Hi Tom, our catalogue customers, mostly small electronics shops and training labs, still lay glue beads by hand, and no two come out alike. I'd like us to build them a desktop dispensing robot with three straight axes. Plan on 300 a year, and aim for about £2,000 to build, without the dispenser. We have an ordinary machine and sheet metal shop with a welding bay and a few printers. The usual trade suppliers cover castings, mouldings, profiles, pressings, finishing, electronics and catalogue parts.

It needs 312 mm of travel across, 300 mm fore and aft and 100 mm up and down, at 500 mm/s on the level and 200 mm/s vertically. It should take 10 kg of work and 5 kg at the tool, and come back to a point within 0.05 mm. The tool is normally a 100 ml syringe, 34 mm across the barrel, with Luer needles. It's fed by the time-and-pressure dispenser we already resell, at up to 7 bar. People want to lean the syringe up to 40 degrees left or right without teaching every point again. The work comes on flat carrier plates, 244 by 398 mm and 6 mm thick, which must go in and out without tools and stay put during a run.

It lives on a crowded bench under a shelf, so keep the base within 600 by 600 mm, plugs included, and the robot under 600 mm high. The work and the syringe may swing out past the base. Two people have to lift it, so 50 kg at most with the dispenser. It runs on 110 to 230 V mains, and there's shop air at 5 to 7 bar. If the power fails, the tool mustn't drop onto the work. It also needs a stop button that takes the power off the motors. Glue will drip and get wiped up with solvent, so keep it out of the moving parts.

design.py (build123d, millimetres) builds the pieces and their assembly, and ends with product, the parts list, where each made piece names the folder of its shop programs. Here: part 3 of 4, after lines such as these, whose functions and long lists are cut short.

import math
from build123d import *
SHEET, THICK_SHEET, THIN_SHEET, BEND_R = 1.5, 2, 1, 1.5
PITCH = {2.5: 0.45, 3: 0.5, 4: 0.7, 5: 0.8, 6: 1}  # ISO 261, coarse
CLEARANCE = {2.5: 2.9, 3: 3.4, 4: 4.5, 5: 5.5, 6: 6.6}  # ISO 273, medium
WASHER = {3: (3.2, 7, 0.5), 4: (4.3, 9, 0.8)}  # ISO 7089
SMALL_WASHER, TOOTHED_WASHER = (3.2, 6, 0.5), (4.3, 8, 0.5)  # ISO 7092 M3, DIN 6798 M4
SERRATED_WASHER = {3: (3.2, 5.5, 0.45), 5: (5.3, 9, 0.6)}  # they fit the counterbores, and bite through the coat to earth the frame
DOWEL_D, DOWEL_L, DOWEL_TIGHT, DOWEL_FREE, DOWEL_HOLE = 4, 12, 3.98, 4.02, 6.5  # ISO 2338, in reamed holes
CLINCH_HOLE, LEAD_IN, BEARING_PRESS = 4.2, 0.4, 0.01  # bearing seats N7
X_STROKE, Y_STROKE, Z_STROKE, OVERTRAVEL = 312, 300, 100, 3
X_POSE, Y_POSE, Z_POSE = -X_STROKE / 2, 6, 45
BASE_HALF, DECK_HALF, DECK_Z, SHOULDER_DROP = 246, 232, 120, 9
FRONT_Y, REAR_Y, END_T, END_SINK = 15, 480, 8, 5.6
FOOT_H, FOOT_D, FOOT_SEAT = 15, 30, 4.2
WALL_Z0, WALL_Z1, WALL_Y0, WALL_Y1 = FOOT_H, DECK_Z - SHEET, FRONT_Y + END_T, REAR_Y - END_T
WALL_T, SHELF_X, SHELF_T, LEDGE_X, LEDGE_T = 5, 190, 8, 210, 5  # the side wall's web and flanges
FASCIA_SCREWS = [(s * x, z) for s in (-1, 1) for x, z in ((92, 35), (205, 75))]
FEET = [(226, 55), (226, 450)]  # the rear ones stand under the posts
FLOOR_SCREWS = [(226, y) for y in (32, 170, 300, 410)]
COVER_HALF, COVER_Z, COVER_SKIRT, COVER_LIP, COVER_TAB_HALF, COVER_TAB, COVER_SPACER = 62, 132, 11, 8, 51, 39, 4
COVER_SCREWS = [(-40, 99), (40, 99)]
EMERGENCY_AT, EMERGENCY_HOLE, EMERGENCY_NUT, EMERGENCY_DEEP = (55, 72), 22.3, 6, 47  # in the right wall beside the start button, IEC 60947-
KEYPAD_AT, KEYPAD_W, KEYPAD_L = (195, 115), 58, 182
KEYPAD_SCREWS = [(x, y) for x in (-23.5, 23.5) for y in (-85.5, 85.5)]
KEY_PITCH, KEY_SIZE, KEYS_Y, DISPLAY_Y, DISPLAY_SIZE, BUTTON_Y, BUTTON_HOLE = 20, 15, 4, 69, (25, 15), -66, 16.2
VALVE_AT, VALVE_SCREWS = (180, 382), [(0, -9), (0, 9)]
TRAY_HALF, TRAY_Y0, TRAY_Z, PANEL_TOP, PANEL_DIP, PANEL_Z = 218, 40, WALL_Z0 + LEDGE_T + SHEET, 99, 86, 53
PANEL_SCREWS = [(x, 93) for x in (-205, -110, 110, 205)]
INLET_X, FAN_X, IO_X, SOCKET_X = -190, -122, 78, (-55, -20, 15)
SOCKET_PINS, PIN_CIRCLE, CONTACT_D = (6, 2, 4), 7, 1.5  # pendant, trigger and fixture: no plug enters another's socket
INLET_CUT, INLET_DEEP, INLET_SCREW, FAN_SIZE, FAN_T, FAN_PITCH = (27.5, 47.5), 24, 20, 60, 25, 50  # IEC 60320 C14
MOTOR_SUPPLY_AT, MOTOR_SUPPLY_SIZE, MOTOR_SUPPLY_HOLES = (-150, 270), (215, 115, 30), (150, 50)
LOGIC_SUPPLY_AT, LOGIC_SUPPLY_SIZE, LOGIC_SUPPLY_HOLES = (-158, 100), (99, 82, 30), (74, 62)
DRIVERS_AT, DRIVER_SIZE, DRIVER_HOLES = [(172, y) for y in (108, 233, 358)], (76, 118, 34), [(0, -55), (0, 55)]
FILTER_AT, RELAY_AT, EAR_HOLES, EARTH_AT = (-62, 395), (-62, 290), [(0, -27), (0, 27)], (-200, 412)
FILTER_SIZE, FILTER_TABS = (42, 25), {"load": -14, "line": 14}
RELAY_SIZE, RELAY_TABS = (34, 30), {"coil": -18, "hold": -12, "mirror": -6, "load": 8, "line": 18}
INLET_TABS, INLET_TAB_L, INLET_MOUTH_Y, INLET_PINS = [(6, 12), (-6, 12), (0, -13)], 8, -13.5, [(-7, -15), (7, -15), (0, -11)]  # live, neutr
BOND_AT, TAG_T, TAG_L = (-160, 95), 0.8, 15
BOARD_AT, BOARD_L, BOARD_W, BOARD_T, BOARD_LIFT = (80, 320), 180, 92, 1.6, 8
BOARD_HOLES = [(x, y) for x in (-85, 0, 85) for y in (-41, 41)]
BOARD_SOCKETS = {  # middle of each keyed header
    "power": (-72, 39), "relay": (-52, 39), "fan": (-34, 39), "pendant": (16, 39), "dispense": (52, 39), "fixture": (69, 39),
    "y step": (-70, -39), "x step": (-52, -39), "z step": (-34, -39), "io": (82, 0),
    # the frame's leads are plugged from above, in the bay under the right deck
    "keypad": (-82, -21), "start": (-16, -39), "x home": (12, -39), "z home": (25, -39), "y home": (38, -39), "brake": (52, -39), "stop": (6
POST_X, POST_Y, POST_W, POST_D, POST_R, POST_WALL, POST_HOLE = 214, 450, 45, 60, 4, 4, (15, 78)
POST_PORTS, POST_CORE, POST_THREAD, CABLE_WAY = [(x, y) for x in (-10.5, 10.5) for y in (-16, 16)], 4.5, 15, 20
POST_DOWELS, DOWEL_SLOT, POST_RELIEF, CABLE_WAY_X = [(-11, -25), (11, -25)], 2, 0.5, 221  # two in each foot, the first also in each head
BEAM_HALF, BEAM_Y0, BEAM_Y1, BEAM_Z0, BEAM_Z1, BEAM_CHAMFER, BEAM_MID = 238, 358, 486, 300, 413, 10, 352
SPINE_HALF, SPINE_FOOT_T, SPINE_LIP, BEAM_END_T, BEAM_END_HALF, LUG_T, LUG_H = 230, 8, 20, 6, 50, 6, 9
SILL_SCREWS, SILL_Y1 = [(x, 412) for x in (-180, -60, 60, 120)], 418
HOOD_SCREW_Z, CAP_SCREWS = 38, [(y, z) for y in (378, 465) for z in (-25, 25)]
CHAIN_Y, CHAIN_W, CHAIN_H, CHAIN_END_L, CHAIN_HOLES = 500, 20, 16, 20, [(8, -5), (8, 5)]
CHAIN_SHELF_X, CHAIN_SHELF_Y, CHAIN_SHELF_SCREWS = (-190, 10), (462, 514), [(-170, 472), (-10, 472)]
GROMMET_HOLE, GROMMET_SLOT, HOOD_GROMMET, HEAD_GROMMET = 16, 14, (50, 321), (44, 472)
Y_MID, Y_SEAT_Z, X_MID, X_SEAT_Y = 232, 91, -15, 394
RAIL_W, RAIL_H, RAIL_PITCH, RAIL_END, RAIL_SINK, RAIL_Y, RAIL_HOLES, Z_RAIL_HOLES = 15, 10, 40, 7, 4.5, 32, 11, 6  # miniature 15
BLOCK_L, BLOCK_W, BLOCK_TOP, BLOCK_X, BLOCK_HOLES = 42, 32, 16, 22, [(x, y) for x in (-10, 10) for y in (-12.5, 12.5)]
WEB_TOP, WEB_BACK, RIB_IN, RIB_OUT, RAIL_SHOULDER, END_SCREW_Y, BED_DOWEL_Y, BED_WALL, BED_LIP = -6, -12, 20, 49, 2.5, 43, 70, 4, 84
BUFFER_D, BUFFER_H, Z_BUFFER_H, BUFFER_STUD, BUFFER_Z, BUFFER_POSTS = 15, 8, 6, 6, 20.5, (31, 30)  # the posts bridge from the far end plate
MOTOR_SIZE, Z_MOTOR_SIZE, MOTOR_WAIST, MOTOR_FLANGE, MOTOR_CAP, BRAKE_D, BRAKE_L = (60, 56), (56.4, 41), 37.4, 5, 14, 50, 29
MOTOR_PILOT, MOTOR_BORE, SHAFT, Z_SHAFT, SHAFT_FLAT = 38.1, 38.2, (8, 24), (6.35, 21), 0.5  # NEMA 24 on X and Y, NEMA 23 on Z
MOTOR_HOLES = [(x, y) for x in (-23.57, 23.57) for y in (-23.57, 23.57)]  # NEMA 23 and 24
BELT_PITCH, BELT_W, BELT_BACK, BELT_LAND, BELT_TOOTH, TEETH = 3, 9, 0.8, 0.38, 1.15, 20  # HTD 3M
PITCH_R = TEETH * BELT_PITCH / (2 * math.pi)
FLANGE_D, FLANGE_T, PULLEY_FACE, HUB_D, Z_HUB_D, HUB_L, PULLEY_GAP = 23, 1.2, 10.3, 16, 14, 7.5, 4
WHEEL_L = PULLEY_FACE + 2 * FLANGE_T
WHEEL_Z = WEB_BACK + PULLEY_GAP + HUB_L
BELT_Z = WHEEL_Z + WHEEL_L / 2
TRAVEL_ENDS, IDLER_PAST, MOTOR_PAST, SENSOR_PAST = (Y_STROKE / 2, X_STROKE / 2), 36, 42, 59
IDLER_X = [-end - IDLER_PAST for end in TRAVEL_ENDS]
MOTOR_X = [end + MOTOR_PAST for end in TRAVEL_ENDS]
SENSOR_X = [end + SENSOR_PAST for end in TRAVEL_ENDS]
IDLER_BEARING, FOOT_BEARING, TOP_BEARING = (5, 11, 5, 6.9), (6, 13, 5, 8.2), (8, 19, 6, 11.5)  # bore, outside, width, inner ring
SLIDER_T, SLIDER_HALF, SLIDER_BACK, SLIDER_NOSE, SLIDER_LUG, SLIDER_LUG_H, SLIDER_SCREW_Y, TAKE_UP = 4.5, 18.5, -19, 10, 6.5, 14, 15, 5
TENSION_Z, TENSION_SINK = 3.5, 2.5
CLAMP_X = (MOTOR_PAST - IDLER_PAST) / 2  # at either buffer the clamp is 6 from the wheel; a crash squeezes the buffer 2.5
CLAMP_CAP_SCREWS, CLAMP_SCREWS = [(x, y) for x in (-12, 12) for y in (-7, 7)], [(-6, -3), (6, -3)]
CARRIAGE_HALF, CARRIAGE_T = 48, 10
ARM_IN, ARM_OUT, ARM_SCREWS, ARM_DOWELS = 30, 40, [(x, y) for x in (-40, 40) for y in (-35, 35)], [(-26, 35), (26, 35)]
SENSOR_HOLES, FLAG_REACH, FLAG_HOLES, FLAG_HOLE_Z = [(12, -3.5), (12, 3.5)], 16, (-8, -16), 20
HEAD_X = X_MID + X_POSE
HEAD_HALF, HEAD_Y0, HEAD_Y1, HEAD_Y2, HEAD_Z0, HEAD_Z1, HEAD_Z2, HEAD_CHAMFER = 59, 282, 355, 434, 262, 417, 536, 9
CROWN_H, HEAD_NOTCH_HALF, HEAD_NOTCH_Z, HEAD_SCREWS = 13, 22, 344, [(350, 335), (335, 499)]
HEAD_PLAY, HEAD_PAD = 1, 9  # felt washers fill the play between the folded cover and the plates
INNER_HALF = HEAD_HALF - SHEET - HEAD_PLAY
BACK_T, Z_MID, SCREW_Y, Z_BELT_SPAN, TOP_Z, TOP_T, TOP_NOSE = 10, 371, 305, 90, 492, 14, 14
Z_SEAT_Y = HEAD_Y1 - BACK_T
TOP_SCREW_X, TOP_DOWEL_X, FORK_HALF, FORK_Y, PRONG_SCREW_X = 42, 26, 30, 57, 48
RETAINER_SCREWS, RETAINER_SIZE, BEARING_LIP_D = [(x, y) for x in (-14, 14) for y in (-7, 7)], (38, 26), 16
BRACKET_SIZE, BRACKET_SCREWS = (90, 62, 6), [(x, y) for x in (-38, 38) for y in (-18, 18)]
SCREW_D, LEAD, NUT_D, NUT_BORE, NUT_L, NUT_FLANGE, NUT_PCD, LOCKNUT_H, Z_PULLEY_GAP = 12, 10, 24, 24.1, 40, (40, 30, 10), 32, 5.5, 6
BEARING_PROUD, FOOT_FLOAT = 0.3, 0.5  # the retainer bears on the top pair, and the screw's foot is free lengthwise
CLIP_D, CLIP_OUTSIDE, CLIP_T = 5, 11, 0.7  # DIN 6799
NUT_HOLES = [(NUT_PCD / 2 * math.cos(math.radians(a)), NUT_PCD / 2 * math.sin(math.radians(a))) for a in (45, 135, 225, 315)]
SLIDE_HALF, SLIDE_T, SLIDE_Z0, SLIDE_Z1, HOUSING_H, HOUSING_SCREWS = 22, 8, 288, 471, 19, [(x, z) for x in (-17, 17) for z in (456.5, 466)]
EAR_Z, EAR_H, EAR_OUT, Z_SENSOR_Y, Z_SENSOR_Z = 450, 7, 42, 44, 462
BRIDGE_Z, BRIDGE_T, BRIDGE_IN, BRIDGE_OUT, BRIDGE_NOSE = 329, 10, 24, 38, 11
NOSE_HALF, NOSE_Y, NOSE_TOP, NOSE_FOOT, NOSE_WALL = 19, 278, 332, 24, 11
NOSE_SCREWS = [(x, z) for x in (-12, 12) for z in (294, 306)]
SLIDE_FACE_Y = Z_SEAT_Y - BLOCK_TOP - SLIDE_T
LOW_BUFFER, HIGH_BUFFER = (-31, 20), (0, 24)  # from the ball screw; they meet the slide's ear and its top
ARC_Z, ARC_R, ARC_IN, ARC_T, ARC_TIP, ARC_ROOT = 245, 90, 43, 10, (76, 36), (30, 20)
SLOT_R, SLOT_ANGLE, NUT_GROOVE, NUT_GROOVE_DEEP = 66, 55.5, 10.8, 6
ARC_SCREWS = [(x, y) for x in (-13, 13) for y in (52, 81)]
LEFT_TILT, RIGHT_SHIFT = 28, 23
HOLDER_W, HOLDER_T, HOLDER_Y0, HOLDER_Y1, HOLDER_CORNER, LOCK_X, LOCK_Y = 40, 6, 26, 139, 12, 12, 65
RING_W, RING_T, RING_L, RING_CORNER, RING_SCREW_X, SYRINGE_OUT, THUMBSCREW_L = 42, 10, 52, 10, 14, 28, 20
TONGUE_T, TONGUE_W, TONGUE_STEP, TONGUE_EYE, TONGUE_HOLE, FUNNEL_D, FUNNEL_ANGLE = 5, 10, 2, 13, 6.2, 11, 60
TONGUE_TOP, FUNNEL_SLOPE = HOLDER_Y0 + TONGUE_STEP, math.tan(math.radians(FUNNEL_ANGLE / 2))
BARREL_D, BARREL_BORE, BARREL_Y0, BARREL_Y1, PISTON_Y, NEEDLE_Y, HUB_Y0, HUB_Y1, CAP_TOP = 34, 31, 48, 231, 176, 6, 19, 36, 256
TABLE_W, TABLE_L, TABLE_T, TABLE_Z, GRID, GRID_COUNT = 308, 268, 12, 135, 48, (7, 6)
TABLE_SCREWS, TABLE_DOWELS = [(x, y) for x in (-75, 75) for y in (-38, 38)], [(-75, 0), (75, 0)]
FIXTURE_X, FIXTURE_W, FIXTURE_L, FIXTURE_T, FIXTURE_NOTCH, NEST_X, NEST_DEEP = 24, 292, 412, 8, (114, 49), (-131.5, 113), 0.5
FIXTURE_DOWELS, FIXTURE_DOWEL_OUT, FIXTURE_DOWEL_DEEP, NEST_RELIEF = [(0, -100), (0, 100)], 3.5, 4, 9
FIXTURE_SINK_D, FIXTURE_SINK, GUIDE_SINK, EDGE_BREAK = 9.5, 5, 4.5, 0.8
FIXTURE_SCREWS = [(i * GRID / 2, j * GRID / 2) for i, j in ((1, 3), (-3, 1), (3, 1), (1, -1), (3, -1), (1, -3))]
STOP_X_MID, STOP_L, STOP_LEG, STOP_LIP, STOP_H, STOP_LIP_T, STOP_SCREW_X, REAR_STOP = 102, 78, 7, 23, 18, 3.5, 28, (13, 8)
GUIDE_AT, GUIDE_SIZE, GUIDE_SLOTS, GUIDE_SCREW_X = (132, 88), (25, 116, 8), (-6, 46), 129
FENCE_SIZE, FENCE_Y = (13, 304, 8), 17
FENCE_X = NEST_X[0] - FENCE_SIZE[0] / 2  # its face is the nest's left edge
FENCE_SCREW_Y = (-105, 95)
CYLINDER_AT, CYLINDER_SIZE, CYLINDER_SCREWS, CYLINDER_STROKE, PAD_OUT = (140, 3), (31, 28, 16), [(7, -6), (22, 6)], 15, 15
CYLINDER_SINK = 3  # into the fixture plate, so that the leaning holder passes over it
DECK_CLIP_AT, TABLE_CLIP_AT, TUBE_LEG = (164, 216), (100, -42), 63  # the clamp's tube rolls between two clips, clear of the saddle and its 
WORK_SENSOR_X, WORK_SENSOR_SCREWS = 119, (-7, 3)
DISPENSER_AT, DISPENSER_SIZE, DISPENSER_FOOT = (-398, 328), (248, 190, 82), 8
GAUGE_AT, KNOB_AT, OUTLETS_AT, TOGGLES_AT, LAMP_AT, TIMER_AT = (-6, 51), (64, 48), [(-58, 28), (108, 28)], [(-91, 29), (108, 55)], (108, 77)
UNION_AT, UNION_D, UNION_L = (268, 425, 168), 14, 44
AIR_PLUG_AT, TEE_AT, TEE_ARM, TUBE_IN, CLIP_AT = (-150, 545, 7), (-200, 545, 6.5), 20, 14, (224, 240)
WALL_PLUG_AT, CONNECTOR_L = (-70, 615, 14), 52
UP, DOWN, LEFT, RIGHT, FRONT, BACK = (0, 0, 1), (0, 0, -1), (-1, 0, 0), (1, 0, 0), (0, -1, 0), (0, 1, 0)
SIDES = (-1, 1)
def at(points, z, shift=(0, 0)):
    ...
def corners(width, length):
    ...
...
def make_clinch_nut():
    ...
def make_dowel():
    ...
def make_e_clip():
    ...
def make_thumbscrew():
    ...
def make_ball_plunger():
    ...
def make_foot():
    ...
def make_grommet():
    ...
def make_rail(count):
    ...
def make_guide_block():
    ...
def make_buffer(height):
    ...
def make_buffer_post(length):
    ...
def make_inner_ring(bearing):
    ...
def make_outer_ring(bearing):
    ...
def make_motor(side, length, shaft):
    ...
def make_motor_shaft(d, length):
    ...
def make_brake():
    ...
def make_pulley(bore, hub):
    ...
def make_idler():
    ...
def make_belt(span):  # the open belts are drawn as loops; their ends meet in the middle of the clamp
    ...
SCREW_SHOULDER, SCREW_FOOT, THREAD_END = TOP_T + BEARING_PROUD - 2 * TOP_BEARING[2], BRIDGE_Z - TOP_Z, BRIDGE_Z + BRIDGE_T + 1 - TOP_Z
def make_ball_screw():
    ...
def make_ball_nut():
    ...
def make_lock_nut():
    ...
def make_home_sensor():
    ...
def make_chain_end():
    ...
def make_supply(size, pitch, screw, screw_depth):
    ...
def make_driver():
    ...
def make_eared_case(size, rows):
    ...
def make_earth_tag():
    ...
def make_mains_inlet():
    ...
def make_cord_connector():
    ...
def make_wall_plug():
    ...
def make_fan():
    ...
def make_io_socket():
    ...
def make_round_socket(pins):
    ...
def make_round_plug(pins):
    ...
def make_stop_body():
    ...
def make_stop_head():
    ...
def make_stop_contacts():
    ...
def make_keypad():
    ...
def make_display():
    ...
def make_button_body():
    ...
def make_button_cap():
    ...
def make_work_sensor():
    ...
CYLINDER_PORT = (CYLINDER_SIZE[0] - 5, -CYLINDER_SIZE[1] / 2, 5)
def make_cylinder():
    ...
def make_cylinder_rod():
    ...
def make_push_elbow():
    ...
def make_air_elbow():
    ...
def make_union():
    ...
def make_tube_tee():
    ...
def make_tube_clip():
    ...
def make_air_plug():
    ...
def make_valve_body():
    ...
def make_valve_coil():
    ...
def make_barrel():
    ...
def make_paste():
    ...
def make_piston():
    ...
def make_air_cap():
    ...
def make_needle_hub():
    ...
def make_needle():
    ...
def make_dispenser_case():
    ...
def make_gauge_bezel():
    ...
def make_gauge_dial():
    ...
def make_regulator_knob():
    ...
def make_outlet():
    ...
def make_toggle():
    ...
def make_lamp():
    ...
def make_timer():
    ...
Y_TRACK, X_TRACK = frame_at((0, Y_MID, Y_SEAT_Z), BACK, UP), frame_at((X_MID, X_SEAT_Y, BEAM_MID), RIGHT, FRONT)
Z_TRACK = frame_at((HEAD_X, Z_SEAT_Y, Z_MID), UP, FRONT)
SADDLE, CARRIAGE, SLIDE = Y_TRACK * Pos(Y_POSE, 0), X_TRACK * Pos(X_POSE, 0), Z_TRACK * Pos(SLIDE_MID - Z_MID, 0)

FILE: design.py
TRACKS, RUNNERS = (Y_TRACK, X_TRACK), (SADDLE, CARRIAGE)
FRONT_PLATE, REAR_PLATE = frame_at((0, WALL_Y0, 0), RIGHT, FRONT), frame_at((0, WALL_Y1, 0), LEFT, BACK)
BEAM, STRIP, TOP = Pos(0, BEAM_Y0, BEAM_Z0), Pos(0, BEAM_Y0, BEAM_MID), Pos(HEAD_X, SCREW_Y, TOP_Z)
BEAM_ENDS = [frame_at((s * SPINE_HALF, X_SEAT_Y, BEAM_MID), BACK, (s, 0, 0)) for s in SIDES]
MOTORS = [Y_TRACK * Pos(MOTOR_X[0], 0, WEB_BACK) * Rot(Z=180), X_TRACK * Pos(MOTOR_X[1], 0, WEB_BACK) * Rot(Z=90), TOP * Pos(0, Z_BELT_SPAN, TOP_T)]
PULLEYS = [m * Pos(0, 0, PULLEY_GAP) for m in MOTORS[:2]] + [TOP * Pos(0, y, TOP_T + Z_PULLEY_GAP) for y in (Z_BELT_SPAN, 0)]
SET_SCREWS = [p * Rot(Z=a) * frame_at((d / 2 - SHAFT_FLAT + 4, 0, HUB_L / 2), UP, RIGHT) for p, (d, _) in zip(PULLEYS, (SHAFT, SHAFT, Z_SHAFT, Z_SHAFT)) for a in (0, 90)]
TENSIONERS, IDLERS, BELTS = [[t * Pos(x, 0, z) for t, x in zip(TRACKS, IDLER_X)] for z in (WEB_TOP, WHEEL_Z, BELT_Z)]
IDLER_BEARINGS = [i * Pos(0, 0, z) for i in IDLERS for z in (0, WHEEL_L - IDLER_BEARING[2])]
TOP_BEARINGS = [TOP * Pos(0, 0, SCREW_SHOULDER + k * TOP_BEARING[2]) for k in (0, 1)]
CLAMPS = [r * frame_at((CLAMP_X, BELT_LAND - PITCH_R, BELT_Z), RIGHT, FRONT) for r in RUNNERS]
SENSORS = [t * Pos(x, RAIL_Y) for t, x in zip(TRACKS, SENSOR_X)] + [Z_TRACK * Pos(Z_SENSOR_Z - Z_MID, Z_SENSOR_Y)]
FLAGS = [r * Pos(CARRIAGE_HALF, RAIL_Y) for r in RUNNERS] + [Z_TRACK * Pos(EAR_Z - Z_MID, Z_SENSOR_Y)]
BUFFERS = [t * frame_at((s * (end + OVERTRAVEL + CARRIAGE_HALF + BUFFER_H), 0, BUFFER_Z), BACK, (-s, 0, 0)) for t, end in zip(TRACKS, TRAVEL_ENDS) for s in SIDES]
Z_BUFFERS = seats([(*LOW_BUFFER, BRIDGE_Z + BRIDGE_T - TOP_Z)], UP, TOP) + seats([(*HIGH_BUFFER, 0)], DOWN, TOP)
NUT, ARC = Pos(HEAD_X, SCREW_Y, SLIDE_Z1), frame_at((HEAD_X, NOSE_Y - ARC_T, ARC_Z), RIGHT, FRONT)
HOLDERS = [ARC * Rot(Z=LEFT_TILT), ARC * Pos(RIGHT_SHIFT, 0)]  # the empty one is parked upright on one screw; at work it takes two, like the left
SYRINGE_AXES = [h * frame_at((0, 0, HOLDER_T + SYRINGE_OUT), RIGHT, BACK) for h in HOLDERS]
SYRINGE = SYRINGE_AXES[0] * Rot(Z=-25)
LOCK_ANGLE, RIGHT_LOCK_ANGLE = math.degrees(math.atan2(LOCK_X, LOCK_Y)), math.degrees(math.atan2(RIGHT_SHIFT - LOCK_X, LOCK_Y))
LOCKS = [HOLDERS[0] * Pos(s * LOCK_X, LOCK_Y) * Rot(Z=-s * LOCK_ANGLE) for s in SIDES] + [HOLDERS[1] * Pos(-LOCK_X, LOCK_Y) * Rot(Z=-RIGHT_LOCK_ANGLE)]
TABLE = Pos(0, Y_MID + Y_POSE, TABLE_Z)
FIXTURE = TABLE * Pos(FIXTURE_X, 0, TABLE_T)
CYLINDER, WORK_SENSOR = FIXTURE * Pos(*CYLINDER_AT, FIXTURE_T - CYLINDER_SINK), FIXTURE * Pos(WORK_SENSOR_X, FIXTURE_L / 2)
PUSH_ELBOW = CYLINDER * frame_at(CYLINDER_PORT, LEFT, FRONT) * Rot(Z=40)
AIR_ELBOW = BEAM * frame_at(AIR_ELBOW_AT, RIGHT, AIR_ELBOW_WAY)
KEYPAD, VALVE = Pos(*KEYPAD_AT, DECK_Z + SHEET), Pos(*VALVE_AT, DECK_Z)
BUTTON, EMERGENCY = KEYPAD * Pos(0, BUTTON_Y), frame_at((BASE_HALF, *EMERGENCY_AT), UP, RIGHT)
HEAD_PADS = [p for s in SIDES for p in seats([(HEAD_X + s * INNER_HALF, y, z) for y, z in HEAD_SCREWS], (s, 0, 0))]
BOARD = Pos(*BOARD_AT, TRAY_Z - SHEET + BOARD_LIFT) * Rot(Z=90)
MOTOR_SUPPLY, LOGIC_SUPPLY = Pos(*MOTOR_SUPPLY_AT, TRAY_Z) * Rot(Z=90), Pos(*LOGIC_SUPPLY_AT, TRAY_Z)
CHAIN_ENDS = [Pos(X_MID, CHAIN_Y, BEAM_Z0 + SHEET), frame_at((HEAD_X, CHAIN_Y, ARM_Z), RIGHT, DOWN)]
DISPENSER, AIR_PLUG = frame_at((*DISPENSER_AT, 0), RIGHT, FRONT), frame_at(AIR_PLUG_AT, UP, RIGHT)
STUD, BOND = Pos(*EARTH_AT, TRAY_Z + TOOTHED_WASHER[2]), frame_at((BOND_AT[0], WALL_Y1 - TOOTHED_WASHER[2], BOND_AT[1]), LEFT, FRONT)
EARTH_TAGS = [STUD, STUD * Pos(0, 0, TAG_T + 3.2) * Rot(Z=90), STUD * Pos(0, 0, 2 * TAG_T + 3.2) * Rot(Z=-90), BOND]  # the inlet's lies under a nut of its own
TUBE_CLIP, WALL_PLUG = Pos(CLIP_AT[0], POST_Y + POST_D / 2, CLIP_AT[1]), frame_at(WALL_PLUG_AT, UP, RIGHT)
DECK_CLIP, TABLE_CLIP = frame_at((*DECK_CLIP_AT, DECK_Z), RIGHT, FRONT), TABLE * frame_at((*TABLE_CLIP_AT, 0), RIGHT, BACK)


def on_panel(x, z=PANEL_Z, out=0):
    """A place on the tray's rear panel, out beyond its outer face."""
    return frame_at((x, REAR_Y + SHEET + out, z), LEFT, BACK)


DOWELS = [*[p for plate in (FRONT_PLATE, REAR_PLATE) for p in seats(at(BED_DOWELS, -DOWEL_L / 2), UP, plate)],
          *seats(at(TABLE_DOWELS, -DOWEL_L / 2), UP, TABLE),
          *seats(at(ARM_DOWELS, X_SEAT_Y - HEAD_Y1 - DOWEL_L / 2), UP, CARRIAGE),
          *seats([(s * TOP_DOWEL_X, TOP_SEAT_Y, -DOWEL_L / 2) for s in SIDES], UP, TOP),
          *[p for s, head in zip(SIDES, SPINE_DOWELS)
            for p in seats([*at(POST_DOWELS, WALL_Z1, (s * POST_X, POST_Y)), (*head, BEAM_Z0 + SHEET)], UP, Pos(0, 0, -DOWEL_L / 2))],
          *seats(at(FIXTURE_DOWELS, FIXTURE_DOWEL_OUT - DOWEL_L), UP, FIXTURE)]
CLINCH_NUTS = [*seats(TRAY_NUTS, DOWN, Pos(0, 0, TRAY_Z - SHEET)), *seats(DECK_NUTS, DOWN, Pos(0, 0, WALL_Z1)),
               *[p for end in CHAIN_ENDS for p in seats(at(CHAIN_HOLES, -SHEET), DOWN, end)]]

def belt_axis_screws(axis, k, runner):
    rails = [(x, s * RAIL_Y) for s in SIDES for x in rail_holes(RAIL_HOLES)]
    floor = BLOCK_TOP + CARRIAGE_T - 3.5
    return {f"{axis} rails": ("Cap", 3, 12, "frame", seats(at(rails, RAIL_H - RAIL_SINK), UP, TRACKS[k])),
            f"{axis} motor": ("Cap", 4, 12, "frame", seats(at(MOTOR_HOLES, -MOTOR_FLANGE), DOWN, MOTORS[k])),
            f"{axis} tensioner": ("Cap", 3, 10, "frame", seats([(0, s * SLIDER_SCREW_Y, SLIDER_T) for s in SIDES], UP, TENSIONERS[k])),
            f"{axis} idler": ("Button", 3, 6, "frame", [IDLERS[k] * Pos(0, 0, WHEEL_L)]),
            f"{axis} sensor": ("Cap", 3, 8, "frame", seats(at(SENSOR_HOLES, 3), UP, SENSORS[k])),
            f"{axis} blocks": ("Cap", 3, 10, runner, seats(at(block_screws((-RAIL_Y, RAIL_Y)), floor), UP, RUNNERS[k])),
            f"{axis} clamp": ("Cap", 3, 12, runner, seats(at(CLAMP_SCREWS, floor, (CLAMP_X, 0)), UP, RUNNERS[k])),
            f"{axis} clamp cap": ("Button", 2.5, 8, runner, seats(at(CLAMP_CAP_SCREWS, BELT_LAND + BELT_BACK + THICK_SHEET), UP, CLAMPS[k])),
            f"{axis} flag": ("Button", 3, 6, runner, seats([(SHEET, y, FLAG_HOLE_Z) for y in FLAG_HOLES], RIGHT, FLAGS[k]))}


SCREWS = {  # what they hold: head, thread, length, body, places
    **belt_axis_screws("y", 0, "table"),
    **belt_axis_screws("x", 1, "head"),
    "front plate": ("Cap", 5, 16, "frame", seats(at(WALL_SCREWS + BED_SCREWS, END_T - END_SINK), UP, FRONT_PLATE)),
    "rear plate": ("Cap", 5, 16, "frame", seats(at(WALL_SCREWS + BED_SCREWS, END_T - END_SINK), UP, REAR_PLATE)),
    "y tension": ("Hexagon", 4, 16, "frame", [FRONT_PLATE * Pos(0, Y_SEAT_Z + TENSION_Z, END_T)]),
    "x tension": ("Button", 4, 12, "frame", [BEAM_ENDS[0] * Pos(-TENSION_Z, 0, BEAM_END_T - TENSION_SINK)]),
    "fascia": ("Cap", 4, 12, "frame", seats(at(FASCIA_SCREWS, 2), DOWN, FRONT_PLATE)),
    "y cover": ("Button", 3, 12, "frame", seats(at(COVER_SCREWS, END_T + COVER_SPACER + SHEET), UP, REAR_PLATE)),
    "post feet": ("Cap", 6, 20, "frame", [p for s in SIDES for p in seats(at(POST_PORTS, WALL_Z1 - SHELF_T, (s * POST_X, POST_Y)), DOWN)]),
    "post heads": ("Cap", 6, 20, "frame", [p for s in SIDES for p in seats(at(POST_PORTS, BEAM_Z0 + SHEET + SPINE_FOOT_T, (s * POST_X, POST_Y)))]),
    "decks": ("Pan", 3, 8, "frame", seats(at(both_sides(DECK_SCREWS), DECK_Z))),
    "keypad": ("Pan", 3, 8, "frame", seats(at(KEYPAD_SCREWS, 0), UP, KEYPAD)),
    "valve": ("Cap", 3, 25, "frame", seats(at(VALVE_SCREWS, 20), UP, VALVE)),
    "bottom": ("Button", 4, 6, "frame", seats(at(both_sides(FLOOR_SCREWS), WALL_Z0 - THIN_SHEET), DOWN)),
    "feet": ("Cap", 5, 10, "frame", seats(at(both_sides(FEET), WALL_Z0 - FOOT_SEAT), DOWN)),
    "tray": ("Button", 4, 8, "frame", [on_panel(x, z) for x, z in PANEL_SCREWS]),
    "motor supply": ("Button", 4, 5, "frame", seats(at(corners(*MOTOR_SUPPLY_HOLES), -SHEET), DOWN, MOTOR_SUPPLY)),
    "logic supply": ("Button", 3, 4, "frame", seats(at(corners(*LOGIC_SUPPLY_HOLES), -SHEET), DOWN, LOGIC_SUPPLY)),
    "drivers": ("Pan", 3, 8, "frame", seats(TRAY_NUTS[:6], UP, Pos(0, 0, TRAY_Z + 3))),
    "filter and relay": ("Button", 3, 6, "frame", seats(TRAY_NUTS[6:], UP, Pos(0, 0, TRAY_Z + 2))),
    "board": ("Button", 3, 6, "frame", seats(at(BOARD_HOLES, BOARD_T), UP, BOARD)),
    "earth": ("Button", 4, 12, "frame", seats([(*EARTH_AT, TRAY_Z - SHEET)], DOWN)),
    "bond": ("Button", 4, 8, "frame", [BOND * Pos(0, 0, TAG_T)]),
    "inlet": ("Countersunk", 3, 8, "frame", [on_panel(x, z, 3) for x, z in INLET_SCREWS]),
    "fan": ("Button", 3, 30, "frame", [on_panel(x, z) for x, z in FAN_SCREWS]),
    "beam ends": ("Countersunk", 5, 16, "frame", [e * Pos(-WEB_TOP, s * END_SCREW_Y, BEAM_END_T) for e in BEAM_ENDS for s in SIDES]),
    "beam caps": ("Button", 3, 8, "frame", [p for e in BEAM_ENDS for p in seats(at(CAP_SCREWS, BEAM_END_T + THICK_SHEET, (-X_SEAT_Y, 0)), UP, e)]),
    "strip": ("Button", 3, 8, "frame", seats(STRIP_SCREWS, FRONT, STRIP)),
    "hood": ("Button", 3, 8, "frame", seats(HOOD_SCREWS, BACK, BEAM)),
    "sill and shelf": ("Button", 3, 8, "frame", seats(at(SILL_SCREWS + CHAIN_SHELF_SCREWS, BEAM_Z0), DOWN)),
    "fixed chain end": ("Button", 3, 6, "frame", seats(at(CHAIN_HOLES, 2), UP, CHAIN_ENDS[0])),
    "moving chain end": ("Button", 3, 6, "head", seats(at(CHAIN_HOLES, 2), UP, CHAIN_ENDS[1])),
    "back plate": ("Cap", 5, 16, "head", seats(at(ARM_SCREWS, X_SEAT_Y - Z_SEAT_Y - 5.5), UP, CARRIAGE)),
    "z rail": ("Cap", 3, 12, "head", seats([(x, 0, RAIL_H - RAIL_SINK) for x in rail_holes(Z_RAIL_HOLES)], UP, Z_TRACK)),
    "z sensor": ("Cap", 3, 8, "head", seats(at(SENSOR_HOLES, 3), UP, SENSORS[2])),
    "bridge": ("Cap", 4, 16, "head", seats([(HEAD_X + s * (BRIDGE_IN + BRIDGE_OUT) / 2, HEAD_Y1 - 4.5, BRIDGE_Z + BRIDGE_T / 2) for s in SIDES], BACK)),
    "top plate": ("Cap", 5, 20, "head", seats([(s * TOP_SCREW_X, TOP_SEAT_Y, TOP_T - 5.5) for s in SIDES], UP, TOP)),
    "retainer": ("Button", 3, 8, "head", seats(at(RETAINER_SCREWS, TOP_T + BEARING_PROUD + THICK_SHEET), UP, TOP)),
    "z motor": ("Cap", 4, 12, "head", seats(at(MOTOR_HOLES, -MOTOR_FLANGE), DOWN, MOTORS[2])),
    "z bracket": ("Cap", 4, 14, "head", seats(at(BRACKET_SCREWS, BRACKET_SIZE[2]), UP, MOTORS[2])),
    "head back": ("Button", 4, 8, "head", seats([(HEAD_X + s * PRONG_SCREW_X, HEAD_Y2, TOP_Z + TOP_T / 2) for s in SIDES], BACK)),
    "head cover": ("Pan", 3, 8, "head", [p for s in SIDES for p in seats([(HEAD_X + s * HEAD_HALF, y, z) for y, z in HEAD_SCREWS], (s, 0, 0))]),
    "z blocks": ("Cap", 3, 8, "slide", seats(at(block_screws((0,)), BLOCK_TOP + SLIDE_T - 3.5), UP, SLIDE)),
    **{job: ("Cap", 4, 10, "slide", seats([(HEAD_X + x, SLIDE_FACE_Y + SLIDE_T - 4.5, z) for x, z in points], BACK)) for job, points in (("housing", HOUSING_SCREWS), ("nose", NOSE_SCREWS))},
    "ball nut": ("Cap", 4, 14, "slide", seats(at(NUT_HOLES, NUT_FLANGE[2] - 4.5), UP, NUT)),
    "z flag": ("Button", 3, 6, "slide", seats([(SHEET, y, FLAG_HOLE_Z) for y in FLAG_HOLES], RIGHT, FLAGS[2])),
    "arc plate": ("Cap", 4, 12, "slide", seats(at(ARC_SCREWS, -4.5), UP, ARC)),
    "left lock": ("Cap", 4, 14, "left holder", [p * Pos(0, 0, HOLDER_T) for p in LOCKS[:2]]),
    "right lock": ("Black cap", 4, 14, "right holder", [LOCKS[2] * Pos(0, 0, HOLDER_T)]),
    **{f"{side} ring": ("Cap", 3, 8, f"{side} holder", seats(at(RING_SCREWS, 3.5), DOWN, h)) for side, h in zip(("left", "right"), HOLDERS)},
    **{f"{side} tongue": ("Button", 3, 10, f"{side} holder", seats([(0, TONGUE_TOP - TONGUE_T, HOLDER_T / 2)], FRONT, h))
       for side, h in zip(("left", "right"), HOLDERS)},
    "table": ("Cap", 5, 16, "table", seats(at(TABLE_SCREWS, TABLE_T - 5.5), UP, TABLE)),
    "fixture": ("Cap", 4, 12, "table", seats(at(FIXTURE_SCREWS, FIXTURE_T - FIXTURE_SINK), UP, FIXTURE)),
    "front stops": ("Cap", 3, 10, "table", seats([(x, 3.5 - STOP_LEG - FIXTURE_L / 2, FIXTURE_T / 2) for x in STOP_SCREW_XS], FRONT, FIXTURE)),
    "rear stops and cylinder": ("Cap", 3, 8, "table", seats(at(UNDER_SCREWS, FIXTURE_SINK) + at(CYLINDER_UNDER, FIXTURE_SINK - CYLINDER_SINK), DOWN, FIXTURE)),
    "fence": ("Cap", 3, 8, "table", seats([(FENCE_X, y, FIXTURE_SINK) for y in FENCE_SCREW_Y], DOWN, FIXTURE)),
    "guides": ("Cap", 4, 10, "table", seats(at(GUIDE_SCREWS, FIXTURE_T + GUIDE_SIZE[2] - GUIDE_SINK), UP, FIXTURE)),
    "work sensor": ("Cap", 3, 16, "table", seats([(x, 11, FIXTURE_T / 2) for x in WORK_SENSOR_SCREWS], BACK, WORK_SENSOR)),
}
WASHERS = {  # over slots and bearing rings; under the logic supply they keep the screws short of live parts
    "Washer M3": (WASHER[3], ("y tensioner", "x tensioner", "logic supply")),
    "Washer M4": (WASHER[4], ("z bracket",)),
    "Serrated washer M3": (SERRATED_WASHER[3], ("decks",)),
    "Serrated washer M5": (SERRATED_WASHER[5], ("front plate", "rear plate")),
    "Small washer M3": (SMALL_WASHER, ("y idler", "x idler"))}


def screws(*sort):
    """Every copy of one sort of screw, on its washer if it has one."""
    screw, lift = make_screw(*sort), {job: size[2] for size, jobs in WASHERS.values() for job in jobs}
    return [place * Pos(0, 0, lift.get(job, 0)) * screw for job, entry in SCREWS.items() if entry[:3] == sort for place in entry[4]]


def washers(name):
    size, jobs = WASHERS[name]
    return placed(make_sleeve(*size), [place for job in jobs for place in SCREWS[job][4]])


def placed(piece, places):
    return [place * piece for place in places]


if __name__ == "__main__":
    guide_block = make_guide_block()
    assembly = Compound(children=[
        Y_TRACK * make_y_bed(),  # Y bed-1
        Location() * make_left_wall(),  # Left wall-1
        Location() * make_right_wall(),  # Right wall-1
        FRONT_PLATE * make_front_plate(),  # Front plate-1
        REAR_PLATE * make_rear_plate(),  # Rear plate-1
        FRONT_PLATE * Pos(0, 0, END_T) * make_fascia(),  # Fascia-1
        Pos(0, 0, WALL_Z1) * make_left_deck(),  # Left deck-1
        Pos(0, 0, WALL_Z1) * make_right_deck(),  # Right deck-1
        Pos(0, 0, WALL_Z0 - THIN_SHEET) * make_bottom_panel(),  # Bottom panel-1
        *placed(make_foot(), seats(at(both_sides(FEET), WALL_Z0))),  # Foot
        Pos(0, (FRONT_Y + REAR_Y) / 2, COVER_Z) * make_y_cover(),  # Y cover-1
        *placed(make_sleeve(3.2, 6, COVER_SPACER), seats(at(COVER_SCREWS, END_T), UP, REAR_PLATE)),  # Cover spacer
        *placed(make_cover_stud(), seats(at(COVER_SCREWS, END_T), UP, FRONT_PLATE)),  # Cover stud
        KEYPAD * Pos(0, 0, -SHEET) * make_keypad_plate(),  # Keypad plate-1
        KEYPAD * make_keypad(),  # Keypad-1
        KEYPAD * Pos(0, DISPLAY_Y, 0.6) * make_display(),  # Display-1
        BUTTON * make_button_body(),  # Start button-1
        BUTTON * make_button_cap(),  # Start button cap-1
        BUTTON * Pos(0, 0, -SHEET - 3) * make_nut(16, 19, 3),  # Start button nut-1
        VALVE * make_valve_body(),  # Clamp valve-1
        VALVE * make_valve_coil(),  # Clamp valve coil-1
        Pos(UNION_AT) * make_union(),  # Tube union-1

        Location() * make_control_tray(),  # Control tray-1
        BOARD * make_motion_board(),  # Motion board-1
        *placed(make_sleeve(3, CLINCH_HOLE, BOARD_LIFT), seats(at(BOARD_POSTS, TRAY_Z - SHEET))),  # Standoff
        MOTOR_SUPPLY * make_supply(MOTOR_SUPPLY_SIZE, MOTOR_SUPPLY_HOLES, 4, 4),  # Motor supply-1
        LOGIC_SUPPLY * make_supply(LOGIC_SUPPLY_SIZE, LOGIC_SUPPLY_HOLES, 3, 3),  # Logic supply-1
        *placed(make_driver(), seats(at(DRIVERS_AT, TRAY_Z))),  # Stepper driver
        Pos(*FILTER_AT, TRAY_Z) * make_eared_case(FILTER_SIZE, FILTER_TABS),  # Mains filter-1
        Pos(*RELAY_AT, TRAY_Z) * make_eared_case(RELAY_SIZE, RELAY_TABS),  # Stop relay-1
        *placed(make_earth_tag(), EARTH_TAGS),  # Earth tag
        *placed(make_sleeve(*TOOTHED_WASHER), [p * Pos(0, 0, -TOOTHED_WASHER[2]) for p in (STUD, BOND)]),  # Toothed washer
        on_panel(INLET_X) * make_mains_inlet(),  # Mains inlet-1
        on_panel(INLET_X) * make_cord_connector(),  # Cord connector-1
        WALL_PLUG * make_wall_plug(),  # Mains plug-1
        on_panel(FAN_X, out=-SHEET) * Rot(Y=180) * make_fan(),  # Fan-1
        on_panel(IO_X, out=-SHEET) * make_io_socket(),  # IO socket-1
        *placed(make_jack_post(), [on_panel(x, z) for x, z in IO_SCREWS]),  # Jack post
        on_panel(SOCKET_X[0], out=-SHEET) * make_round_socket(SOCKET_PINS[0]),  # Pendant socket-1
        on_panel(SOCKET_X[1], out=-SHEET) * make_round_socket(SOCKET_PINS[1]),  # Trigger socket-1
        on_panel(SOCKET_X[2], out=-SHEET) * make_round_socket(SOCKET_PINS[2]),  # Fixture socket-1
        *placed(make_nut(16, 18, 2), [on_panel(x) for x in SOCKET_X]),  # Round socket nut
        on_panel(SOCKET_X[1], out=-SHEET) * make_round_plug(SOCKET_PINS[1]),  # Trigger plug-1
        on_panel(SOCKET_X[2], out=-SHEET) * make_round_plug(SOCKET_PINS[2]),  # Fixture plug-1
        EMERGENCY * make_stop_body(),  # Emergency stop-1
        EMERGENCY * make_stop_head(),  # Emergency stop head-1
        EMERGENCY * Pos(0, 0, -WALL_T - EMERGENCY_NUT) * make_nut(22, 26, EMERGENCY_NUT),  # Emergency stop nut-1
        EMERGENCY * make_stop_contacts(),  # Emergency stop contacts-1

        *placed(make_rail(RAIL_HOLES), [t * Pos(0, s * RAIL_Y) for t in TRACKS for s in SIDES]),  # Rail
        *placed(guide_block, [r * Pos(i * BLOCK_X, j * RAIL_Y) for r in RUNNERS for j in SIDES for i in SIDES]),  # Guide block
        *placed(make_buffer(BUFFER_H), BUFFERS),  # Buffer
        BUFFERS[1] * Pos(0, 0, -BUFFER_POSTS[0]) * make_buffer_post(BUFFER_POSTS[0]),  # Y buffer post-1
        BUFFERS[3] * Pos(0, 0, -BUFFER_POSTS[1]) * make_buffer_post(BUFFER_POSTS[1]),  # X buffer post-1
        *placed(make_motor(*MOTOR_SIZE, SHAFT[0]), MOTORS[:2]),  # Motor
        *placed(make_motor_shaft(*SHAFT), MOTORS[:2]),  # Motor shaft
        *placed(make_pulley(SHAFT[0], HUB_D), PULLEYS[:2]),  # Pulley
        *placed(make_set_screw(), SET_SCREWS),  # Set screw
        BELTS[0] * make_belt(round(MOTOR_X[0] - IDLER_X[0])),  # Y belt-1
        BELTS[1] * make_belt(round(MOTOR_X[1] - IDLER_X[1])),  # X belt-1
        *placed(make_belt_clamp(), CLAMPS),  # Belt clamp
        *placed(make_clamp_cap(), [c * Pos(0, 0, BELT_LAND + BELT_BACK) for c in CLAMPS]),  # Clamp cap
        *placed(make_tensioner(), TENSIONERS),  # Tensioner
        *placed(make_idler_pin(), TENSIONERS),  # Idler pin
        *placed(make_idler(), IDLERS),  # Idler
        *placed(make_inner_ring(IDLER_BEARING), IDLER_BEARINGS),  # Idler bearing inner
        *placed(make_outer_ring(IDLER_BEARING), IDLER_BEARINGS),  # Idler bearing outer
        *placed(make_idler_spacer(), [i * Pos(0, 0, IDLER_BEARING[2]) for i in IDLERS]),  # Idler spacer
        *placed(make_home_sensor(), SENSORS),  # Home sensor
        *placed(make_home_flag(), FLAGS),  # Home flag
        SADDLE * make_saddle(),  # Saddle-1
        CARRIAGE * make_x_carriage(),  # X carriage-1

        *placed(make_post(), [Pos(s * POST_X, POST_Y, WALL_Z1) for s in SIDES]),  # Post
        X_TRACK * make_beam_spine(),  # Beam spine-1
        *placed(make_beam_end(), BEAM_ENDS),  # Beam end
        *placed(make_beam_cap(), [frame_at((x, X_SEAT_Y, BEAM_MID), BACK, RIGHT) for x in (-BEAM_HALF, BEAM_HALF - THICK_SHEET)]),  # Beam cap
        BEAM * make_beam_hood(),  # Beam hood-1
        BEAM * make_beam_sill(),  # Beam sill-1
        STRIP * make_front_strip(),  # Front strip-1
        AIR_ELBOW * make_air_elbow(),  # Air elbow-1
        AIR_ELBOW * Pos(0, 0, -SHEET - 2.5) * make_nut(5, 8, 2.5),  # Thin nut M5-1
        Pos(0, CHAIN_Y, BEAM_Z0) * make_chain_shelf(),  # Chain shelf-1
        *placed(make_chain_end(), CHAIN_ENDS),  # Chain end
        *placed(make_grommet(), seats([(HOOD_GROMMET[0], BEAM_Y1, HOOD_GROMMET[1]), (HEAD_X + HEAD_GROMMET[0], HEAD_Y2, HEAD_GROMMET[1])], BACK)),  # Grommet

        Z_TRACK * make_z_back_plate(),  # Z back plate-1
        Z_TRACK * make_rail(Z_RAIL_HOLES),  # Z rail-1
        *placed(guide_block, [SLIDE * Pos(s * BLOCK_X, 0) for s in SIDES]),  # Z guide block
        TOP * make_z_top_plate(),  # Z top plate-1
        *placed(make_inner_ring(TOP_BEARING), TOP_BEARINGS),  # Top bearing inner
        *placed(make_outer_ring(TOP_BEARING), TOP_BEARINGS),  # Top bearing outer
        TOP * Pos(0, 0, TOP_T + BEARING_PROUD) * make_bearing_retainer(),  # Bearing retainer-1
        TOP * Pos(0, 0, TOP_T + BEARING_PROUD) * make_lock_nut(),  # Lock nut-1
        TOP * make_ball_screw(),  # Ball screw-1
        NUT * make_ball_nut(),  # Ball nut-1
        Pos(HEAD_X, SCREW_Y, BRIDGE_Z) * make_screw_bridge(),  # Screw bridge-1
        TOP * Pos(0, 0, SCREW_FOOT) * make_inner_ring(FOOT_BEARING),  # Foot bearing inner-1
        TOP * Pos(0, 0, SCREW_FOOT) * make_outer_ring(FOOT_BEARING),  # Foot bearing outer-1
        TOP * Pos(0, 0, SCREW_FOOT - FOOT_FLOAT - CLIP_T) * make_e_clip(),  # E-clip-1
        MOTORS[2] * make_z_motor_bracket(),  # Z motor bracket-1
        MOTORS[2] * make_motor(*Z_MOTOR_SIZE, Z_SHAFT[0]),  # Z motor-1
        MOTORS[2] * make_motor_shaft(*Z_SHAFT),  # Z motor shaft-1
        MOTORS[2] * Pos(0, 0, -Z_MOTOR_SIZE[1]) * make_brake(),  # Z brake-1
        *placed(make_pulley(Z_SHAFT[0], Z_HUB_D), PULLEYS[2:]),  # Z pulley
        *placed(make_buffer(Z_BUFFER_H), Z_BUFFERS),  # Z buffer
        PULLEYS[3] * Pos(0, 0, HUB_L + WHEEL_L / 2) * Rot(Z=90) * make_belt(Z_BELT_SPAN),  # Z belt-1
        SLIDE * make_z_slide(),  # Z slide-1
        NUT * make_nut_housing(),  # Nut housing-1
        Pos(HEAD_X, NOSE_Y, SLIDE_Z0) * make_tool_nose(),  # Tool nose-1
        Pos(HEAD_X, HEAD_Y0, HEAD_Z0) * make_head_cover(),  # Head cover-1
        Pos(HEAD_X, HEAD_Y0, HEAD_Z2 - CROWN_H) * make_head_crown(),  # Head crown-1
        Pos(HEAD_X, HEAD_Y2, ARM_Z) * make_head_back(),  # Head back-1
        *placed(make_sleeve(CLEARANCE[3], HEAD_PAD, HEAD_PLAY), HEAD_PADS),  # Felt washer

        ARC * make_arc_plate(),  # Arc plate-1
        *placed(make_holder_bracket(), HOLDERS),  # Holder bracket
        *placed(make_holder_ring(), [a * Pos(0, 0, HOLDER_Y1) for a in SYRINGE_AXES]),  # Holder ring
        *placed(make_needle_tongue(), [a * Pos(0, 0, TONGUE_TOP) for a in SYRINGE_AXES]),  # Needle tongue

        *placed(make_thumbscrew(), [a * frame_at((0, -BARREL_D / 2 - THUMBSCREW_L, HOLDER_Y1 - RING_T / 2), RIGHT, FRONT) for a in SYRINGE_AXES]),  # Thumbscrew
        *placed(make_sliding_nut(), [p * Pos(0, 0, NUT_GROOVE_DEEP - ARC_T) for p in LOCKS]),  # Sliding nut
        SYRINGE * make_barrel(),  # Syringe barrel-1
        SYRINGE * make_paste(),  # Syringe paste-1
        SYRINGE * make_piston(),  # Syringe piston-1
        SYRINGE * Pos(0, 0, BARREL_Y1) * make_air_cap(),  # Air cap-1
        SYRINGE * make_needle_hub(),  # Needle hub-1
        SYRINGE * make_needle(),  # Needle-1

        TABLE * make_table(),  # Table-1
        FIXTURE * make_fixture_plate(),  # Fixture plate-1
        *placed(make_front_stop(), [FIXTURE * Pos(s * STOP_X_MID, -FIXTURE_L / 2) for s in SIDES]),  # Front stop
        *placed(make_rear_stop(), [FIXTURE * Pos(s * STOP_X_MID, REAR_STOP_Y, FIXTURE_T) for s in SIDES]),  # Rear stop
        *placed(make_ball_plunger(), seats([(s * STOP_X_MID, REAR_STOP_Y - REAR_STOP[0] / 2, FIXTURE_T + REAR_STOP[1] / 2) for s in SIDES], FRONT, FIXTURE)),  # Ball plunger
        *placed(make_side_guide(), [FIXTURE * Pos(GUIDE_AT[0], s * GUIDE_AT[1], FIXTURE_T) * Rot(Z=90 - 90 * s) for s in SIDES]),  # Side guide
        FIXTURE * Pos(FENCE_X, FENCE_Y, FIXTURE_T) * make_fence(),  # Fence-1
        CYLINDER * make_cylinder(),  # Clamp cylinder-1
        CYLINDER * frame_at((0, 0, CYLINDER_SIZE[2] / 2), UP, LEFT) * make_cylinder_rod(),  # Clamp cylinder rod-1
        PUSH_ELBOW * make_push_elbow(),  # Push-in elbow-1
        WORK_SENSOR * make_work_sensor(),  # Work sensor-1

        DISPENSER * make_dispenser_case(),  # Dispenser-1
        DISPENSER * Pos(GAUGE_AT) * make_gauge_bezel(),  # Dispenser bezel-1
        DISPENSER * Pos(GAUGE_AT) * make_gauge_dial(),  # Dispenser dial-1
        DISPENSER * Pos(KNOB_AT) * make_regulator_knob(),  # Dispenser knob-1
        DISPENSER * Pos(TIMER_AT) * make_timer(),  # Dispenser timer-1
        DISPENSER * Pos(LAMP_AT) * make_lamp(),  # Dispenser lamp-1
        *placed(make_outlet(), seats(at(OUTLETS_AT, 0), UP, DISPENSER)),  # Dispenser outlet
        *placed(make_toggle(), seats(at(TOGGLES_AT, 0), UP, DISPENSER)),  # Dispenser toggle
        AIR_PLUG * make_air_plug(),  # Air plug-1
        Pos(TEE_AT) * make_tube_tee(),  # Tube tee-1
        *placed(make_tube_clip(), [TUBE_CLIP, DECK_CLIP, TABLE_CLIP]),  # Tube clip

        *placed(make_dowel(), DOWELS),  # Dowel
        *placed(make_clinch_nut(), CLINCH_NUTS),  # Clinch nut
        *placed(make_nut(3, 5.5, 2.4), [on_panel(x, z, -SHEET - 2.4) for x, z in INLET_SCREWS] + [on_panel(x, z, -SHEET - FAN_T - 2.4) for x, z in FAN_SCREWS]),  # Nut M3
        *placed(make_nut(4, 7, 3.2), [a * frame_at((0, SYRINGE_OUT - RING_L, HOLDER_Y1 - RING_T / 2), RIGHT, FRONT) for a in SYRINGE_AXES]),  # Nut M4
        *placed(make_nut(4, 7, 3.2), [tag * Pos(0, 0, TAG_T) for tag in EARTH_TAGS[::2]]),  # Nut M4
        *washers("Washer M3"),  # Washer M3
        *washers("Washer M4"),  # Washer M4
        *washers("Small washer M3"),  # Small washer M3
        *washers("Serrated washer M3"),  # Serrated washer M3
        *washers("Serrated washer M5"),  # Serrated washer M5
        *screws("Black cap", 4, 14),  # Black cap screw M4x14
        *screws("Button", 2.5, 8),  # Button screw M2.5x8
        *screws("Button", 3, 4),  # Button screw M3x4
        *screws("Button", 3, 6),  # Button screw M3x6
        *screws("Button", 3, 8),  # Button screw M3x8
        *screws("Button", 3, 10),  # Button screw M3x10
        *screws("Button", 3, 12),  # Button screw M3x12
        *screws("Button", 3, 30),  # Button screw M3x30
        *screws("Button", 4, 5),  # Button screw M4x5
        *screws("Button", 4, 6),  # Button screw M4x6
        *screws("Button", 4, 8),  # Button screw M4x8
        *screws("Button", 4, 12),  # Button screw M4x12
        *screws("Cap", 3, 8),  # Cap screw M3x8
        *screws("Cap", 3, 10),  # Cap screw M3x10
        *screws("Cap", 3, 12),  # Cap screw M3x12
        *screws("Cap", 3, 16),  # Cap screw M3x16
        *screws("Cap", 3, 25),  # Cap screw M3x25
        *screws("Cap", 4, 10),  # Cap screw M4x10
        *screws("Cap", 4, 12),  # Cap screw M4x12
        *screws("Cap", 4, 14),  # Cap screw M4x14
        *screws("Cap", 4, 16),  # Cap screw M4x16
        *screws("Cap", 5, 10),  # Cap screw M5x10
        *screws("Cap", 5, 16),  # Cap screw M5x16
        *screws("Cap", 5, 20),  # Cap screw M5x20
        *screws("Cap", 6, 20),  # Cap screw M6x20
        *screws("Countersunk", 3, 8),  # Countersunk screw M3x8
        *screws("Countersunk", 5, 16),  # Countersunk screw M5x16
        *screws("Hexagon", 4, 16),  # Hexagon screw M4x16
        *screws("Pan", 3, 8),  # Pan screw M3x8
    ])

    def copies(name, first, last):
        return [f"{name}-{k}" for k in range(first, last + 1)]

    def one_each(*names):
        return [f"{name}-1" for name in names]

    def spot(place, point=(0, 0, 0)):
        return [round(v, 3) for v in (place * Pos(point)).position]

    def way(place, direction=UP):
        return [round(v, 6) for v in (place * Pos(direction)).position - place.position]

    def made(material, finish, *names):
        return {name: {"folder": name.lower().replace(" ", "_"), "material": material, "finish": finish} for name in names}

    def unit(name, *parts):
        """A bought unit; each part is (piece, material, finish, grams, its threads...)."""
        return {piece: {"bought": name, "material": material, "finish": finish, "grams": grams, **({"threads": threads} if threads else {})}
                for piece, material, finish, grams, *threads in parts}

    def thread(d, start, end, male=False, pitch=None):
        return {"male": male, "d": d, "pitch": pitch or PITCH[d], "from": start, "to": end}

    def axial(d, z0, z1, male=False, pitch=None):
        return thread(d, (0, 0, z0), (0, 0, z1), male, pitch)

    def tapped(d, points, z0, z1):
        return [thread(d, (x, y, z0), (x, y, z1)) for x, y in points]

    def hub_threads(bore, hub):
        return [thread(3, (x * bore / 2, y * bore / 2, HUB_L / 2), (x * hub / 2, y * hub / 2, HUB_L / 2)) for x, y, _ in (RIGHT, BACK)]

    # Black screws are class 12.9, the others A2-70. Thread locker goes on the set screws, the lock nut, the buffers, the fan's nuts and all screws of the drives.
    BLACK_SCREWS = [("Cap", 3, 12), ("Black cap", 4, 14), ("Cap", 4, 16), ("Cap", 5, 16), ("Cap", 5, 20), ("Cap", 6, 20)]
    screw_pieces, screw_copies, washer_copies, counts = {}, {}, {}, {}
    for name, (_, jobs) in WASHERS.items():
        numbers = iter(range(1, 100))
        washer_copies.update({job: [f"{name}-{next(numbers)}" for _ in SCREWS[job][4]] for job in jobs})
    for job, (kind, size, length, _, places) in SCREWS.items():
        name = f"{kind} screw M{size}x{length}"
        screw_pieces[name] = {"bought": f"{STANDARDS[kind]} M{size}x{length}", "finish": "blackened steel" if (kind, size, length) in BLACK_SCREWS else "stainless steel"}
        screw_copies[job] = copies(name, counts.get(name, 0) + 1, counts.get(name, 0) + len(places))
        counts[name] = counts.get(name, 0) + len(places)

    def screws_on(body):
        return [copy for job, entry in SCREWS.items() if entry[3] == body for copy in screw_copies[job] + washer_copies.get(job, [])]

    def put(names, side=None, travel=60):
        return {"put": [names] if isinstance(names, str) else names, **({"from": side, "travel": travel} if side else {})}

    def tighten(*jobs):
        """A step for the screws of each job that come from one side."""
        steps = {}
        for job in jobs:
            if job in washer_copies:
                steps[job] = put(washer_copies[job], way(SCREWS[job][4][0]), 15)
            for copy, place in zip(screw_copies[job], SCREWS[job][4]):
                steps.setdefault((job, *way(place)), put([], way(place), SCREWS[job][2] + 8))["put"].append(copy)
        return list(steps.values())

    def group(name, *steps):
        return {"group": name, "steps": list(steps)}

    def pulley_steps(n):
        place = PULLEYS[n - 1]
        return [put(PULLEY_COPIES[n - 1], way(place), 30), put(f"Set screw-{2 * n - 1}", way(place, RIGHT), 10), put(f"Set screw-{2 * n}", way(place, BACK), 10)]

    def bearing(name, n):
        return [f"{name} bearing inner-{n}", f"{name} bearing outer-{n}"]

    def belt_axis_steps(axis, n, runner):
        up, down, along = way(TRACKS[n - 1]), way(TRACKS[n - 1], DOWN), way(TRACKS[n - 1], RIGHT)
        return [
            put(copies("Rail", 2 * n - 1, 2 * n), up), *tighten(f"{axis} rails"),
            group(f"{axis} idler", put(f"Idler-{n}"), put(bearing("Idler", 2 * n - 1), down, 20), put(f"Idler spacer-{n}", up, 20), put(bearing("Idler", 2 * n), up, 20)),
            group(f"{axis} tensioner", put(f"Tensioner-{n}"), put(f"Idler pin-{n}", down, 20), put(f"@{axis} idler", up, 30), *tighten(f"{axis} idler")),
            # On the bench the belt is led round its idler and closed in its clamp; the pulley enters the loop while the tensioner is still free.
            group(f"{axis} belt", put(f"@{axis} tensioner"), {"put": [f"{axis.upper()} belt-1"], "in_place": "threaded"},
                  {"put": [f"Belt clamp-{n}"], "path": [way(CLAMPS[n - 1], (0, 0, -2)), way(TRACKS[n - 1], (0, 0, 30))]},
                  put(f"Clamp cap-{n}", way(CLAMPS[n - 1]), 20), *tighten(f"{axis} clamp cap")),
            group(f"{axis} motor", put([f"Motor-{n}", f"Motor shaft-{n}"]), *pulley_steps(n)),
            put(f"@{axis} belt", up), put(f"@{axis} motor", down, 120), *tighten(f"{axis} motor", f"{axis} tensioner"),
            put(copies("Guide block", 4 * n - 3, 4 * n), along, 460),
            put(f"Home sensor-{n}", up), *tighten(f"{axis} sensor"),
            group(f"{axis} runner", put(runner), put(f"Home flag-{n}", along, 20), *tighten(f"{axis} flag"), put(copies("Dowel", 2 * n + 3, 2 * n + 4), up, 20)),
            put(f"@{axis} runner", up), *tighten(f"{axis} blocks", f"{axis} clamp")]

    def holder_steps(side, n):
        axis = SYRINGE_AXES[n - 1]
        return [group(f"{side} holder", put(f"Holder bracket-{n}"), put(f"Holder ring-{n}", FRONT, 20), *tighten(f"{side} ring"),
                      put(f"Needle tongue-{n}", way(axis, DOWN), 20), *tighten(f"{side} tongue")),
                put(f"@{side} holder", FRONT), *tighten(f"{side} lock"),
                group(f"{side} thumbscrew", put(f"Thumbscrew-{n}"), put(f"Nut M4-{n}", BACK, 20))]

    def cable(d, finish, points):
        return {"d": d, "finish": finish, "through": [[body, [round(v, 2) for v in p], [round(v, 4) for v in Vector(heading).normalized()]] for body, p, heading in points]}

    def bent(d, body, path):
        """Straight runs from corner to corner, with bends of over three diameters."""
        line = [Vector(p) for p in path]
        points = [(body, line[0], line[1] - line[0])]
        for a, corner, b in zip(line, line[1:], line[2:]):
            into, out = (corner - a).normalized(), (b - corner).normalized()
            leg = 3.2 * d * max(math.tan(math.radians(into.get_angle(out)) / 2), 0.3)
            points += [(body, corner - into * leg, into), (body, corner + out * leg, out)]
        return points + [(body, line[-1], line[-1] - line[-2])]

    def run(d, finish, *path):
        return cable(d, finish, bent(d, "frame", path))

    def pair(*path):
        return [run(1.5, colour, *[Vector(p) + (0.4 * s, 1.25 * s, 0) for p in path]) for s, colour in zip(SIDES, (RED, "black plastic"))]

    def hang(d, finish, *path):
        """A free cable or hose; a point may have its body before it, and its heading after it."""
        rows = [(p,) if isinstance(p[0], (int, float)) else p for p in path]
        rows = [row if isinstance(row[0], str) else ("frame", *row) for row in rows]
        line = [Vector(row[1]) for row in rows]
        return cable(d, finish, [(row[0], line[k], row[2] if len(row) > 2 else (line[k] - line[k - 1]).normalized() + (line[k + 1] - line[k]).normalized()) for k, row in enumerate(rows)])

    def rise(point, z):
        return [point, (point[0], point[1], z)]

    def drop(point, z):
        return rise(point, z)[::-1]

    def socket(name):
        return spot(BOARD, (*BOARD_SOCKETS[name], BOARD_T))

    def terminal(supply, size, k):
        return spot(supply, (size[0] / 2 - 2, 9.5 * k, TERMINAL_Z - TRAY_Z))

    def tab(case, side, row):
        (width, high), rows = (FILTER_SIZE, FILTER_TABS) if case == FILTER_AT else (RELAY_SIZE, RELAY_TABS)
        return case[0] + side * width / 4, case[1] + rows[row], TRAY_Z + high + 7

    def driver(k, y):
        return DRIVERS_AT[k][0] + 5 - DRIVER_SIZE[0] / 2, DRIVERS_AT[k][1] + y, TRAY_Z + 24

    def motor_socket(k, size=MOTOR_SIZE):
        return spot(MOTORS[k], (size[0] / 2 + 6, 0, MOTOR_CAP / 2 - size[1]))

    def plug(k):
        return spot(on_panel(SOCKET_X[k], out=40 - SHEET))

    def outlet(k):
        return spot(DISPENSER, (*OUTLETS_AT[k], 16))

    def inlet_tab(k):
        return spot(on_panel(INLET_X), (*INLET_TABS[k], -INLET_DEEP - INLET_TAB_L))

    def earth_tag(k):
        return spot(EARTH_TAGS[k], (TAG_L, 0, 2))

    def tee_port(side, inside=0):
        return tuple(Vector(TEE_AT) + Vector(side) * (TEE_ARM - inside))

    def on_bench(d, *points):
        return at(points, d / 2)

    def mains_wires(k, colour):
        side, z, over, x = SIDES[k], 62 + 3 * k, 68 + 3 * k, inlet_tab(k)[0]
        to_motors, to_logic = terminal(MOTOR_SUPPLY, MOTOR_SUPPLY_SIZE, 2 - k), terminal(LOGIC_SUPPLY, LOGIC_SUPPLY_SIZE, k - 2)
        return [run(2.5, colour, inlet_tab(k), (x, FILTER_AT[1] + FILTER_TABS["line"], z), *drop(tab(FILTER_AT, side, "line"), z)),
                run(2.5, colour, *rise(tab(FILTER_AT, side, "load"), over), *drop(tab(RELAY_AT, side, "line"), over)),
                run(2.5, colour, *rise(tab(RELAY_AT, side, "load"), over), *drop((to_motors[0], 400, TERMINAL_Z), over), to_motors),
                run(2.5, colour, *rise(tab(FILTER_AT, side, "load"), z), (-86, 350, z), *drop((-86, to_logic[1], TERMINAL_Z), z), to_logic)]

    def round_motor(x, z):
        """The tray's wires cross behind the Y motor, so that the tray slides in wired."""
        return [(x, BEHIND_MOTOR, z), (38, BEHIND_MOTOR, z), (38, 440, z), (35, 415, z + 20)]

    def up_post(x, y, z0, z1):
        return [(CABLE_WAY_X + x, POST_Y + y, z) for z in (z0, z1)]

    def chain_way(y, z):
        """Out along the shelf for half the travel, and round the chain's bend to the head."""
        fixed, moving = [spot(end, (-CHAIN_END_L, s * y, CHAIN_H / 2 + z)) for end, s in zip(CHAIN_ENDS, (1, -1))]
        turn, r = fixed[0] - X_STROKE / 2 - OVERTRAVEL - 5, (moving[2] - fixed[2]) / 2
        return [("frame", fixed, LEFT), ("frame", (turn, *fixed[1:]), LEFT), ("frame", (turn - r, fixed[1], fixed[2] + r), UP), ("frame", (turn, *moving[1:]), RIGHT), ("head", moving, RIGHT)]
